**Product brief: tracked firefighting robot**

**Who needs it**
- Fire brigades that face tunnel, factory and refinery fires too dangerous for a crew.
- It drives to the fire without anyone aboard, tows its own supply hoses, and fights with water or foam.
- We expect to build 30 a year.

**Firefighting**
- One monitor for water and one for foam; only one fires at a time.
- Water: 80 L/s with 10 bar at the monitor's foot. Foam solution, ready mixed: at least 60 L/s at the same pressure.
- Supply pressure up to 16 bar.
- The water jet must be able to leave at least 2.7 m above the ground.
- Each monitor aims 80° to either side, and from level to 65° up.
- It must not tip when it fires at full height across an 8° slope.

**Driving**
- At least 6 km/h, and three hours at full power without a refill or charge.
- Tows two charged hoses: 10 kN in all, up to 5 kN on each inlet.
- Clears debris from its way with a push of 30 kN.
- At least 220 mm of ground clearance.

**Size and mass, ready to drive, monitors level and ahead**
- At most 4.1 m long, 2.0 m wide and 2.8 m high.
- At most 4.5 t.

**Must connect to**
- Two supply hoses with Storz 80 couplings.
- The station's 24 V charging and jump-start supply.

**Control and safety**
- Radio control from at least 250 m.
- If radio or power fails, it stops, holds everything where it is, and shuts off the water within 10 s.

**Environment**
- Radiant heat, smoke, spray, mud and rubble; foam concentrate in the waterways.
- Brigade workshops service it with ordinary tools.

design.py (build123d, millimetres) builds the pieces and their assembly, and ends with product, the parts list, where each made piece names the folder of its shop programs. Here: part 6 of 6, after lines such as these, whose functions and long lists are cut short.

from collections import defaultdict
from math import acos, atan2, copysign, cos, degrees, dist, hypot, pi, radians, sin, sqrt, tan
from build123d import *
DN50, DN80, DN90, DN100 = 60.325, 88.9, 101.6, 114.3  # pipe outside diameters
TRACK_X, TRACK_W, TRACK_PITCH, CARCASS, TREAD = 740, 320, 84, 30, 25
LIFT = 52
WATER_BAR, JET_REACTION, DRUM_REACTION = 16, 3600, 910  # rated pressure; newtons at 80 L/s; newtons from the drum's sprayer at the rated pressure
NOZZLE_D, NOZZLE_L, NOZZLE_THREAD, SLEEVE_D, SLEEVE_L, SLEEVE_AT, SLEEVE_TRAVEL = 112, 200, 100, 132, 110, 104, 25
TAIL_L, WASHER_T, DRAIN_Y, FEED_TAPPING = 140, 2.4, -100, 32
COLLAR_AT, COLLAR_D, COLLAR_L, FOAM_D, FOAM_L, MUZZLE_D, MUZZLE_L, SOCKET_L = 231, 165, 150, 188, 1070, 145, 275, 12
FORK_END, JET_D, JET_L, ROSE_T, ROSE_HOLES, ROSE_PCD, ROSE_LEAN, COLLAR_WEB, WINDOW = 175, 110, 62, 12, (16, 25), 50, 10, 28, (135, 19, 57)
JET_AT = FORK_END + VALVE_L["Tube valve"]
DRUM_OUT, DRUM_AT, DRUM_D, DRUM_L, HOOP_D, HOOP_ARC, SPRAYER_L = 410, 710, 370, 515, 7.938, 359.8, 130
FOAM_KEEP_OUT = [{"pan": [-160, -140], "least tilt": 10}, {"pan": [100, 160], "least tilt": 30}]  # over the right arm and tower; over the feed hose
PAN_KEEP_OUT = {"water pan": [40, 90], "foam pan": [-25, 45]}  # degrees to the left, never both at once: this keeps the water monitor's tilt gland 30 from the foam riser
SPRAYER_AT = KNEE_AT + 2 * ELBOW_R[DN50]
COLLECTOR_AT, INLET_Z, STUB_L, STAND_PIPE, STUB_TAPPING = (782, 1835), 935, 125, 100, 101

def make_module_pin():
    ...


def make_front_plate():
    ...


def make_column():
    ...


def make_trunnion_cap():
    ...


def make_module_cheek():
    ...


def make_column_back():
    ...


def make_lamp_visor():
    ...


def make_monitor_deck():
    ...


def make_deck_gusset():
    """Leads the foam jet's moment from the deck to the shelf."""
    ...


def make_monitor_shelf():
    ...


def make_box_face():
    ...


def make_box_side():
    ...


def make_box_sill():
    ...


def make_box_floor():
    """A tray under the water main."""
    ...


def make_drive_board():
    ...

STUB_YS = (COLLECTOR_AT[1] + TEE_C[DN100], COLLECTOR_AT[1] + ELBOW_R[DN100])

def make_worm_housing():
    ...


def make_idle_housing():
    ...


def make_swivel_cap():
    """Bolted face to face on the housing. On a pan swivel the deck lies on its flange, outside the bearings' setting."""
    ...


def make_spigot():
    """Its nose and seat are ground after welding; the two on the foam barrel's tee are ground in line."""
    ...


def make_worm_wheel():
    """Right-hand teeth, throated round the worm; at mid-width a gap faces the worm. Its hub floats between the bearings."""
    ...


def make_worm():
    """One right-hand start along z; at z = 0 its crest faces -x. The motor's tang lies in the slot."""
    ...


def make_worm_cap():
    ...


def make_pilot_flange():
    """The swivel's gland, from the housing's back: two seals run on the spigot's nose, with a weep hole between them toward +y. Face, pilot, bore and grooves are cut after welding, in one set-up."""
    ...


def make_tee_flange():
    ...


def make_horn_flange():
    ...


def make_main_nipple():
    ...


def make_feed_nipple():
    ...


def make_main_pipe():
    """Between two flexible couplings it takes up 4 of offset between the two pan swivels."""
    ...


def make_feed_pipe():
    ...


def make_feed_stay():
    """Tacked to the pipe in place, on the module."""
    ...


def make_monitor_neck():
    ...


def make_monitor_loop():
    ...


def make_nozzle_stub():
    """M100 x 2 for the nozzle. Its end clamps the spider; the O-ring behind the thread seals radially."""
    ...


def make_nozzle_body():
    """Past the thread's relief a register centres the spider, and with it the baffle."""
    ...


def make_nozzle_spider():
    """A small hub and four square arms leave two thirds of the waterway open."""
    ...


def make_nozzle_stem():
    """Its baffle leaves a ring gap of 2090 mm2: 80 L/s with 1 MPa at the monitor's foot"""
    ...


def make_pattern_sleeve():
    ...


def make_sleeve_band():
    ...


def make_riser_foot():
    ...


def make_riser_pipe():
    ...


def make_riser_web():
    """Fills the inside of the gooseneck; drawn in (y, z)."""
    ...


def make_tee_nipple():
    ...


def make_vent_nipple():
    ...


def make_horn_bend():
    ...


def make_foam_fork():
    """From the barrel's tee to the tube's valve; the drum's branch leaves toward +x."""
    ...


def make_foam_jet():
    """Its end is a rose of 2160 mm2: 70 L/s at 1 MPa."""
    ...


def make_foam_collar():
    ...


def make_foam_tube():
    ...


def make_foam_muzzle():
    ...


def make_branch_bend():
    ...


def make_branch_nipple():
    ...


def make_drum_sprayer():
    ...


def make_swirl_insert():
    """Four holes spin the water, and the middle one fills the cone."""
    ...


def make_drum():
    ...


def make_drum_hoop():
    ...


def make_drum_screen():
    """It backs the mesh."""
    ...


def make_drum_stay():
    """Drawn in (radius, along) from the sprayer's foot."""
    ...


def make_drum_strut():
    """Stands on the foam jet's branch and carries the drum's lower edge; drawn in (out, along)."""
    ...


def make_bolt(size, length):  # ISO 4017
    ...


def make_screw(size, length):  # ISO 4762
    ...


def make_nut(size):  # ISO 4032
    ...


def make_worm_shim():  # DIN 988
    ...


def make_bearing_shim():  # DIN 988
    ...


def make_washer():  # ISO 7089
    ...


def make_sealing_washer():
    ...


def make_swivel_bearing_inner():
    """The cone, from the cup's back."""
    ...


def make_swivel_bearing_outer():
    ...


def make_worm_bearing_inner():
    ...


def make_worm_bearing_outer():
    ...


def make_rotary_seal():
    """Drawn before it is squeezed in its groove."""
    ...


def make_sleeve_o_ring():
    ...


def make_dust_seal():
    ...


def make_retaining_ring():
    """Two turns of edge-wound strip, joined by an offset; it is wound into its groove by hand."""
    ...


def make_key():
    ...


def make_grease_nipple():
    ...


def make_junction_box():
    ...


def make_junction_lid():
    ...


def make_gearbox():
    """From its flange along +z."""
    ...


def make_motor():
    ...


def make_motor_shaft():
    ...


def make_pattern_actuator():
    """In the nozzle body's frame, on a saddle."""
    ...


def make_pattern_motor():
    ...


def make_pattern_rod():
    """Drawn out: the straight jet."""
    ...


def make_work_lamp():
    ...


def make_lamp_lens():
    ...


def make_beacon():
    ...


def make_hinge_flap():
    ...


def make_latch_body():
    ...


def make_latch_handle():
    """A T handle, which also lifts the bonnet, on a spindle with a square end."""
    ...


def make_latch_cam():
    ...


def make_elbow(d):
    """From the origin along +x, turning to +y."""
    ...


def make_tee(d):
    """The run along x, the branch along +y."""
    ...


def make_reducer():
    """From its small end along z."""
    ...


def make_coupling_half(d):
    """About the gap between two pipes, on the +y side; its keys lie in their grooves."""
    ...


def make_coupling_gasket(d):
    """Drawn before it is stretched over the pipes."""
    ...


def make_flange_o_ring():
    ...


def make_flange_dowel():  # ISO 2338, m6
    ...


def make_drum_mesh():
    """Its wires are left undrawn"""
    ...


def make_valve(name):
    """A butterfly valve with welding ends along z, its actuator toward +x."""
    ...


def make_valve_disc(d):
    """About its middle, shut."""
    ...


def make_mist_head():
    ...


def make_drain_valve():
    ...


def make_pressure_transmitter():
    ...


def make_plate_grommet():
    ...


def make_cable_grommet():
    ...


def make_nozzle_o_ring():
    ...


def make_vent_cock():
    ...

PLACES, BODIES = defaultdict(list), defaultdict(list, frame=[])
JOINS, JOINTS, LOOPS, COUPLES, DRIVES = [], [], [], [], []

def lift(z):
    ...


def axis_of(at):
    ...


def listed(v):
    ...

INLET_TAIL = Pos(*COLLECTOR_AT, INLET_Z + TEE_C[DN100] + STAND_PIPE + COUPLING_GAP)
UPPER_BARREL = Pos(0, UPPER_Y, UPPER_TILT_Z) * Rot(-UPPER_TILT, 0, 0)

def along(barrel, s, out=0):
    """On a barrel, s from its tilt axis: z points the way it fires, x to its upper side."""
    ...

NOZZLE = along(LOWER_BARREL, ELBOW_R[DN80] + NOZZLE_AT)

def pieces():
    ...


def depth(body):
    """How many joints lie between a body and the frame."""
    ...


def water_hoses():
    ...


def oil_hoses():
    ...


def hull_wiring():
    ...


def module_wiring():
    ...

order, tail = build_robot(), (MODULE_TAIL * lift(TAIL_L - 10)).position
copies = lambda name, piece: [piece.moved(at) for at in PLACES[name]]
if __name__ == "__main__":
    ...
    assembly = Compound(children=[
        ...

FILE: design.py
        *copies("Hinge flap", make_hinge_flap()),  # Hinge flap
        *copies("Latch body", make_latch_body()),  # Latch body
        *copies("Latch handle", make_latch_handle()),  # Latch handle
        *copies("Latch cam", make_latch_cam()),  # Latch cam
        *copies("Mist head", make_mist_head()),  # Mist head
        *copies("Front plate", make_front_plate()),  # Front plate
        *copies("Monitor deck", make_monitor_deck()),  # Monitor deck
        *copies("Deck gusset", make_deck_gusset()),  # Deck gusset
        *copies("Module cheek", make_module_cheek()),  # Module cheek
        *copies("Column back", make_column_back()),  # Column back
        *copies("Column", make_column()),  # Column
        *copies("Lamp visor", make_lamp_visor()),  # Lamp visor
        *copies("Box side", make_box_side()),  # Box side
        *copies("Box face", make_box_face()),  # Box face
        *copies("Monitor shelf", make_monitor_shelf()),  # Monitor shelf
        *copies("Box sill", make_box_sill()),  # Box sill
        *copies("Plate grommet", make_plate_grommet()),  # Plate grommet
        *copies("Cable grommet", make_cable_grommet()),  # Cable grommet
        *copies("Work lamp", make_work_lamp()),  # Work lamp
        *copies("Lamp lens", make_lamp_lens()),  # Lamp lens
        *copies("Trunnion cap", make_trunnion_cap()),  # Trunnion cap
        *copies("Screw M8x16", make_screw(8, 16)),  # Screw M8x16
        *copies("Beacon", make_beacon()),  # Beacon
        *copies("Junction box", make_junction_box()),  # Junction box
        *copies("Sealing washer", make_sealing_washer()),  # Sealing washer
        *copies("Screw M6x12", make_screw(6, 12)),  # Screw M6x12
        *copies("Drive board", make_drive_board()),  # Drive board
        *copies("Screw M3x8", make_screw(3, 8)),  # Screw M3x8
        *copies("Junction lid", make_junction_lid()),  # Junction lid
        *copies("Screw M6x16", make_screw(6, 16)),  # Screw M6x16
        *copies("Spigot", make_spigot()),  # Spigot
        *copies("Monitor neck", make_monitor_neck()),  # Monitor neck
        *copies("Red elbow DN80", make_elbow(DN80)),  # Red elbow DN80
        *copies("Monitor loop", make_monitor_loop()),  # Monitor loop
        *copies("Pilot flange", make_pilot_flange()),  # Pilot flange
        *copies("Rotary seal", make_rotary_seal()),  # Rotary seal
        *copies("Dust seal", make_dust_seal()),  # Dust seal
        *copies("Swivel cap", make_swivel_cap()),  # Swivel cap
        *copies("Swivel bearing inner ring", make_swivel_bearing_inner()),  # Swivel bearing inner ring
        *copies("Swivel bearing outer ring", make_swivel_bearing_outer()),  # Swivel bearing outer ring
        *copies("Key", make_key()),  # Key
        *copies("Worm wheel", make_worm_wheel()),  # Worm wheel
        *copies("Retaining ring", make_retaining_ring()),  # Retaining ring
        *copies("Bearing shim", make_bearing_shim()),  # Bearing shim
        *copies("Nozzle stub", make_nozzle_stub()),  # Nozzle stub
        *copies("Worm housing", make_worm_housing()),  # Worm housing
        *copies("Worm", make_worm()),  # Worm
        *copies("Worm bearing inner ring", make_worm_bearing_inner()),  # Worm bearing inner ring
        *copies("Worm bearing outer ring", make_worm_bearing_outer()),  # Worm bearing outer ring
        *copies("Worm shim", make_worm_shim()),  # Worm shim
        *copies("Worm cap", make_worm_cap()),  # Worm cap
        *copies("Tilt gearbox", make_gearbox()),  # Tilt gearbox
        *copies("Tilt motor", make_motor()),  # Tilt motor
        *copies("Tilt shaft", make_motor_shaft()),  # Tilt shaft
        *copies("Screw M6x20", make_screw(6, 20)),  # Screw M6x20
        *copies("Grease nipple", make_grease_nipple()),  # Grease nipple
        *copies("Bolt M8x35", make_bolt(8, 35)),  # Bolt M8x35
        *copies("Nozzle O-ring", make_nozzle_o_ring()),  # Nozzle O-ring
        *copies("Nozzle body", make_nozzle_body()),  # Nozzle body
        *copies("Sleeve O-ring", make_sleeve_o_ring()),  # Sleeve O-ring
        *copies("Pattern sleeve", make_pattern_sleeve()),  # Pattern sleeve
        *copies("Sleeve band", make_sleeve_band()),  # Sleeve band
        *copies("Nozzle spider", make_nozzle_spider()),  # Nozzle spider
        *copies("Nozzle stem", make_nozzle_stem()),  # Nozzle stem
        *copies("Screw M10x25", make_screw(10, 25)),  # Screw M10x25
        *copies("Pattern actuator", make_pattern_actuator()),  # Pattern actuator
        *copies("Pattern motor", make_pattern_motor()),  # Pattern motor
        *copies("Pattern rod", make_pattern_rod()),  # Pattern rod
        *copies("Screw M6x25", make_screw(6, 25)),  # Screw M6x25
        *copies("Bolt M8x25", make_bolt(8, 25)),  # Bolt M8x25
        *copies("Elbow DN90", make_elbow(DN90)),  # Elbow DN90
        *copies("Riser foot", make_riser_foot()),  # Riser foot
        *copies("Riser pipe", make_riser_pipe()),  # Riser pipe
        *copies("Tee DN90", make_tee(DN90)),  # Tee DN90
        *copies("Riser web", make_riser_web()),  # Riser web
        *copies("Vent nipple", make_vent_nipple()),  # Vent nipple
        *copies("Tee flange", make_tee_flange()),  # Tee flange
        *copies("Tee nipple", make_tee_nipple()),  # Tee nipple
        *copies("Vent cock", make_vent_cock()),  # Vent cock
        *copies("Horn bend", make_horn_bend()),  # Horn bend
        *copies("Horn flange", make_horn_flange()),  # Horn flange
        *copies("Flange O-ring", make_flange_o_ring()),  # Flange O-ring
        *copies("Flange dowel", make_flange_dowel()),  # Flange dowel
        *copies("Washer M8", make_washer()),  # Washer M8
        *copies("Bolt M8x30", make_bolt(8, 30)),  # Bolt M8x30
        *copies("Foam fork", make_foam_fork()),  # Foam fork
        *copies("Tube valve", make_valve("Tube valve")),  # Tube valve
        *copies("Tube valve disc", make_valve_disc(DN80)),  # Tube valve disc
        *copies("Foam jet", make_foam_jet()),  # Foam jet
        *copies("Branch bend", make_branch_bend()),  # Branch bend
        *copies("Branch valve", make_valve("Branch valve")),  # Branch valve
        *copies("Branch valve disc", make_valve_disc(DN50)),  # Branch valve disc
        *copies("Elbow DN50", make_elbow(DN50)),  # Elbow DN50
        *copies("Branch nipple", make_branch_nipple()),  # Branch nipple
        *copies("Drum sprayer", make_drum_sprayer()),  # Drum sprayer
        *copies("Swirl insert", make_swirl_insert()),  # Swirl insert
        *copies("Drum stay", make_drum_stay()),  # Drum stay
        *copies("Drum", make_drum()),  # Drum
        *copies("Drum screen", make_drum_screen()),  # Drum screen
        *copies("Drum mesh", make_drum_mesh()),  # Drum mesh
        *copies("Drum hoop", make_drum_hoop()),  # Drum hoop
        *copies("Drum strut", make_drum_strut()),  # Drum strut
        *copies("Idle housing", make_idle_housing()),  # Idle housing
        *copies("Foam collar", make_foam_collar()),  # Foam collar
        *copies("Foam tube", make_foam_tube()),  # Foam tube
        *copies("Foam muzzle", make_foam_muzzle()),  # Foam muzzle
        *copies("Screw M8x30", make_screw(8, 30)),  # Screw M8x30
        *copies("Pan gearbox", make_gearbox()),  # Pan gearbox
        *copies("Pan motor", make_motor()),  # Pan motor
        *copies("Pan shaft", make_motor_shaft()),  # Pan shaft
        *copies("Main pipe", make_main_pipe()),  # Main pipe
        *copies("Drain valve", make_drain_valve()),  # Drain valve
        *copies("Main valve", make_valve("Main valve")),  # Main valve
        *copies("Main nipple", make_main_nipple()),  # Main nipple
        *copies("Pipe gasket", make_coupling_gasket(DN80)),  # Pipe gasket
        *copies("Pipe coupling", make_coupling_half(DN80)),  # Pipe coupling
        *copies("Bolt M10x45", make_bolt(10, 45)),  # Bolt M10x45
        *copies("Nut M10", make_nut(10)),  # Nut M10
        *copies("Reducer", make_reducer()),  # Reducer
        *copies("Pressure transmitter", make_pressure_transmitter()),  # Pressure transmitter
        *copies("Feed nipple", make_feed_nipple()),  # Feed nipple
        *copies("Main valve disc", make_valve_disc(DN80)),  # Main valve disc
        *copies("Feed pipe", make_feed_pipe()),  # Feed pipe
        *copies("Feed stay", make_feed_stay()),  # Feed stay
        *copies("Box floor", make_box_floor()),  # Box floor
        *copies("Bolt M8x12", make_bolt(8, 12)),  # Bolt M8x12
        *copies("Module pin", make_module_pin()),  # Module pin
    ])

    product = {
        "name": "Tracked fire-fighting robot with water and foam monitors",
        "yearly": 30,
        "pieces": pieces(),
        "bodies": dict(BODIES),
        "joins": JOINS,
        "joints": sorted(JOINTS, key=lambda j: depth(j["on"])),
        "loops": LOOPS,
        "couples": COUPLES,
        "stops": [{"joint": "lift", "at": 0, "between": ["Module cheek-1", "Hull side-1"]}],
        "drives": DRIVES,
        # Supply rails, at 28.4 V while the engine runs; the isolator in the battery's minus lead cuts them all
        #   24 V starter, 950 A: battery -> starter; the alternator gives 90 A; the minus is the engine block. A fuse of 150 A on the plus post feeds the fuse box.
        #   24 V control, 3 A, fused at 10 A, behind the ignition relay: safety controller, radio, both cameras (each on its own cable from the radio), both channels of the stop buttons,
        #     mist valve, and the drive boards' logic and encoders. The key switch carries only two relay coils, 0.3 A: the ignition relay's, and at start the start relay's,
        #     which the controller can pull in too. The radiator's fan is hydraulic. The socket in the tail takes a jump lead, or the station's charger while the robot stands by.
        #   24 V drives, 100 A, behind the contactor that either stop button or the radio watchdog opens: fuel solenoid,
        #     the controller's outputs (pump servos, lift, blade and brake-release valves), and both feeds.
        #   Two feeds, each 30 A at most on 6 mm2 with its own fuse of 40 A, with the control rail and CAN, through the right lower arm to the screw terminals of one drive board.
        # Each drive board: pan motor 12 A and tilt motor 10 A on reversing relays with PWM, limited to 21 and 13 A by their shunts, with an output for each brake and their absolute
        #   encoders on CAN; one reversing output (pattern actuator); three switched ones (main valve, 2.5 A; drum and tube valves, which change over, 3.2 A; lamps or beacon).
        # Without power: the tracks' spring brakes and the cylinders' holding valves shut, each monitor motor's brake falls in, and both main valves shut in 6 s.
        # Inputs of the controller: two speed pickups, three stroke sensors, two level senders, coolant level, engine sensors, inclinometer, water pressure.
        # Its limits: one main valve is open at a time. With the lift over 25 degrees it shuts them above 12 bar or on a slope over 10 degrees; one jet at full height then
        #   tips with under half of the 27 kN m that the weight holds. The foam barrel keeps to FOAM_KEEP_OUT, and the two pans to PAN_KEEP_OUT: whichever comes second stops at
        #   the edge of its span. Both are read from the absolute encoders, and a pan whose partner's encoder is silent stays out of its span.
        "cables": water_hoses() + oil_hoses() + hull_wiring() + module_wiring(),
        "order": order,
        "tools": [
            {"on": "Pattern sleeve-1", "at": listed((NOZZLE * lift(NOZZLE_L)).position), "payload_kg": 3},  # the water in each barrel
            {"on": "Foam muzzle-1", "at": listed(along(UPPER_BARREL, COLLAR_AT + COLLAR_L + FOAM_L + MUZZLE_L).position), "payload_kg": 3},
        ],

        "spec": {
            "grams": 3_800_000,
            "size": [2 * TRACK_X + TRACK_W, None, None],
            "volts": 24,
            "foam tilt limits": FOAM_KEEP_OUT,  # degrees above level
            "pans never both within": PAN_KEEP_OUT,  # degrees to the left of straight ahead
            "loads": [
                {"on": "Cutting edge-1", "newtons": 30_000, "way": [0, 1, 0]},  # what the tracks can push
                {"on": "Drum sprayer-1", "newtons": DRUM_REACTION, "way": listed(-axis_of(along(UPPER_BARREL, 0)))},
                {"on": "Tow eye-1", "newtons": 10_000, "way": [0, 1, 0]},  # two charged hoses in tow, here or at the couplings
                *({"on": f"Inlet coupling-{k}", "newtons": 5000, "way": [0, 1, 0]} for k in (1, 2)),
                {"on": "Nozzle body-1", "newtons": JET_REACTION, "way": listed(-axis_of(NOZZLE))},
                {"on": "Foam jet-1", "newtons": JET_REACTION, "way": listed(-axis_of(along(UPPER_BARREL, 0)))},
                *({"in": wetted, "bar": WATER_BAR} for wetted in ("Main pipe-1", "Feed pipe-1", "Spigot-1", "Nozzle body-1")),
            ],
            "flows": [
                {"of": "water", "bar": WATER_BAR, "in": listed(tail), "out": listed((NOZZLE * Pos(49, 0, NOZZLE_L + 5)).position), "open": {"water valve": 0}, "shut": {"water valve": -90}},
                {"of": "water", "bar": WATER_BAR, "in": listed(tail), "out": listed(along(UPPER_BARREL, JET_AT + JET_L - 4).position), "open": {"foam valve": 90}, "shut": {"foam valve": 0}},
                {"of": "water", "bar": WATER_BAR, "in": listed(tail), "out": listed(along(UPPER_BARREL, SPRAYER_AT + SPRAYER_L - 8, DRUM_OUT).position),
                 "open": {"foam valve": 90, "drum valve": 90, "tube valve": -90}, "shut": {"foam valve": 90, "drum valve": 0}},
                {"of": "water", "bar": WATER_BAR, "in": [COLLECTOR_AT[0], STUB_YS[0] + STUB_L, INLET_Z], "out": listed((INLET_TAIL * lift(TAIL_L - 10)).position), "bore": 80},
            ],
        },
        "show": [
            {"move": {"blade": 45, "left track": 300, "right track": 300}, "seconds": 1.2},
            {"move": {"blade": 0, "lift": LIFT, "left track": 420, "right track": 180}, "seconds": 1.5},
            {"move": {"water pan": 70, "water tilt": -30, "pattern": -SLEEVE_TRAVEL}, "seconds": 1},
            {"move": {"water pan": -20, "water tilt": 10, "pattern": 0, "water valve": -90, "foam pan": -40, "foam tilt": 25}, "seconds": 1},
            {"move": {"foam valve": 90, "foam pan": 10, "foam tilt": 0}, "seconds": 0.8},
            {"move": {"foam pan": 45, "foam tilt": -15, "drum valve": 90, "tube valve": -90}, "seconds": 0.8},
            {"move": {"lift": 0, "water pan": 0, "water tilt": 0, "foam pan": 0, "foam tilt": 0, "foam valve": 0, "drum valve": 0, "tube valve": 0}, "seconds": 1.2},
        ],
    }
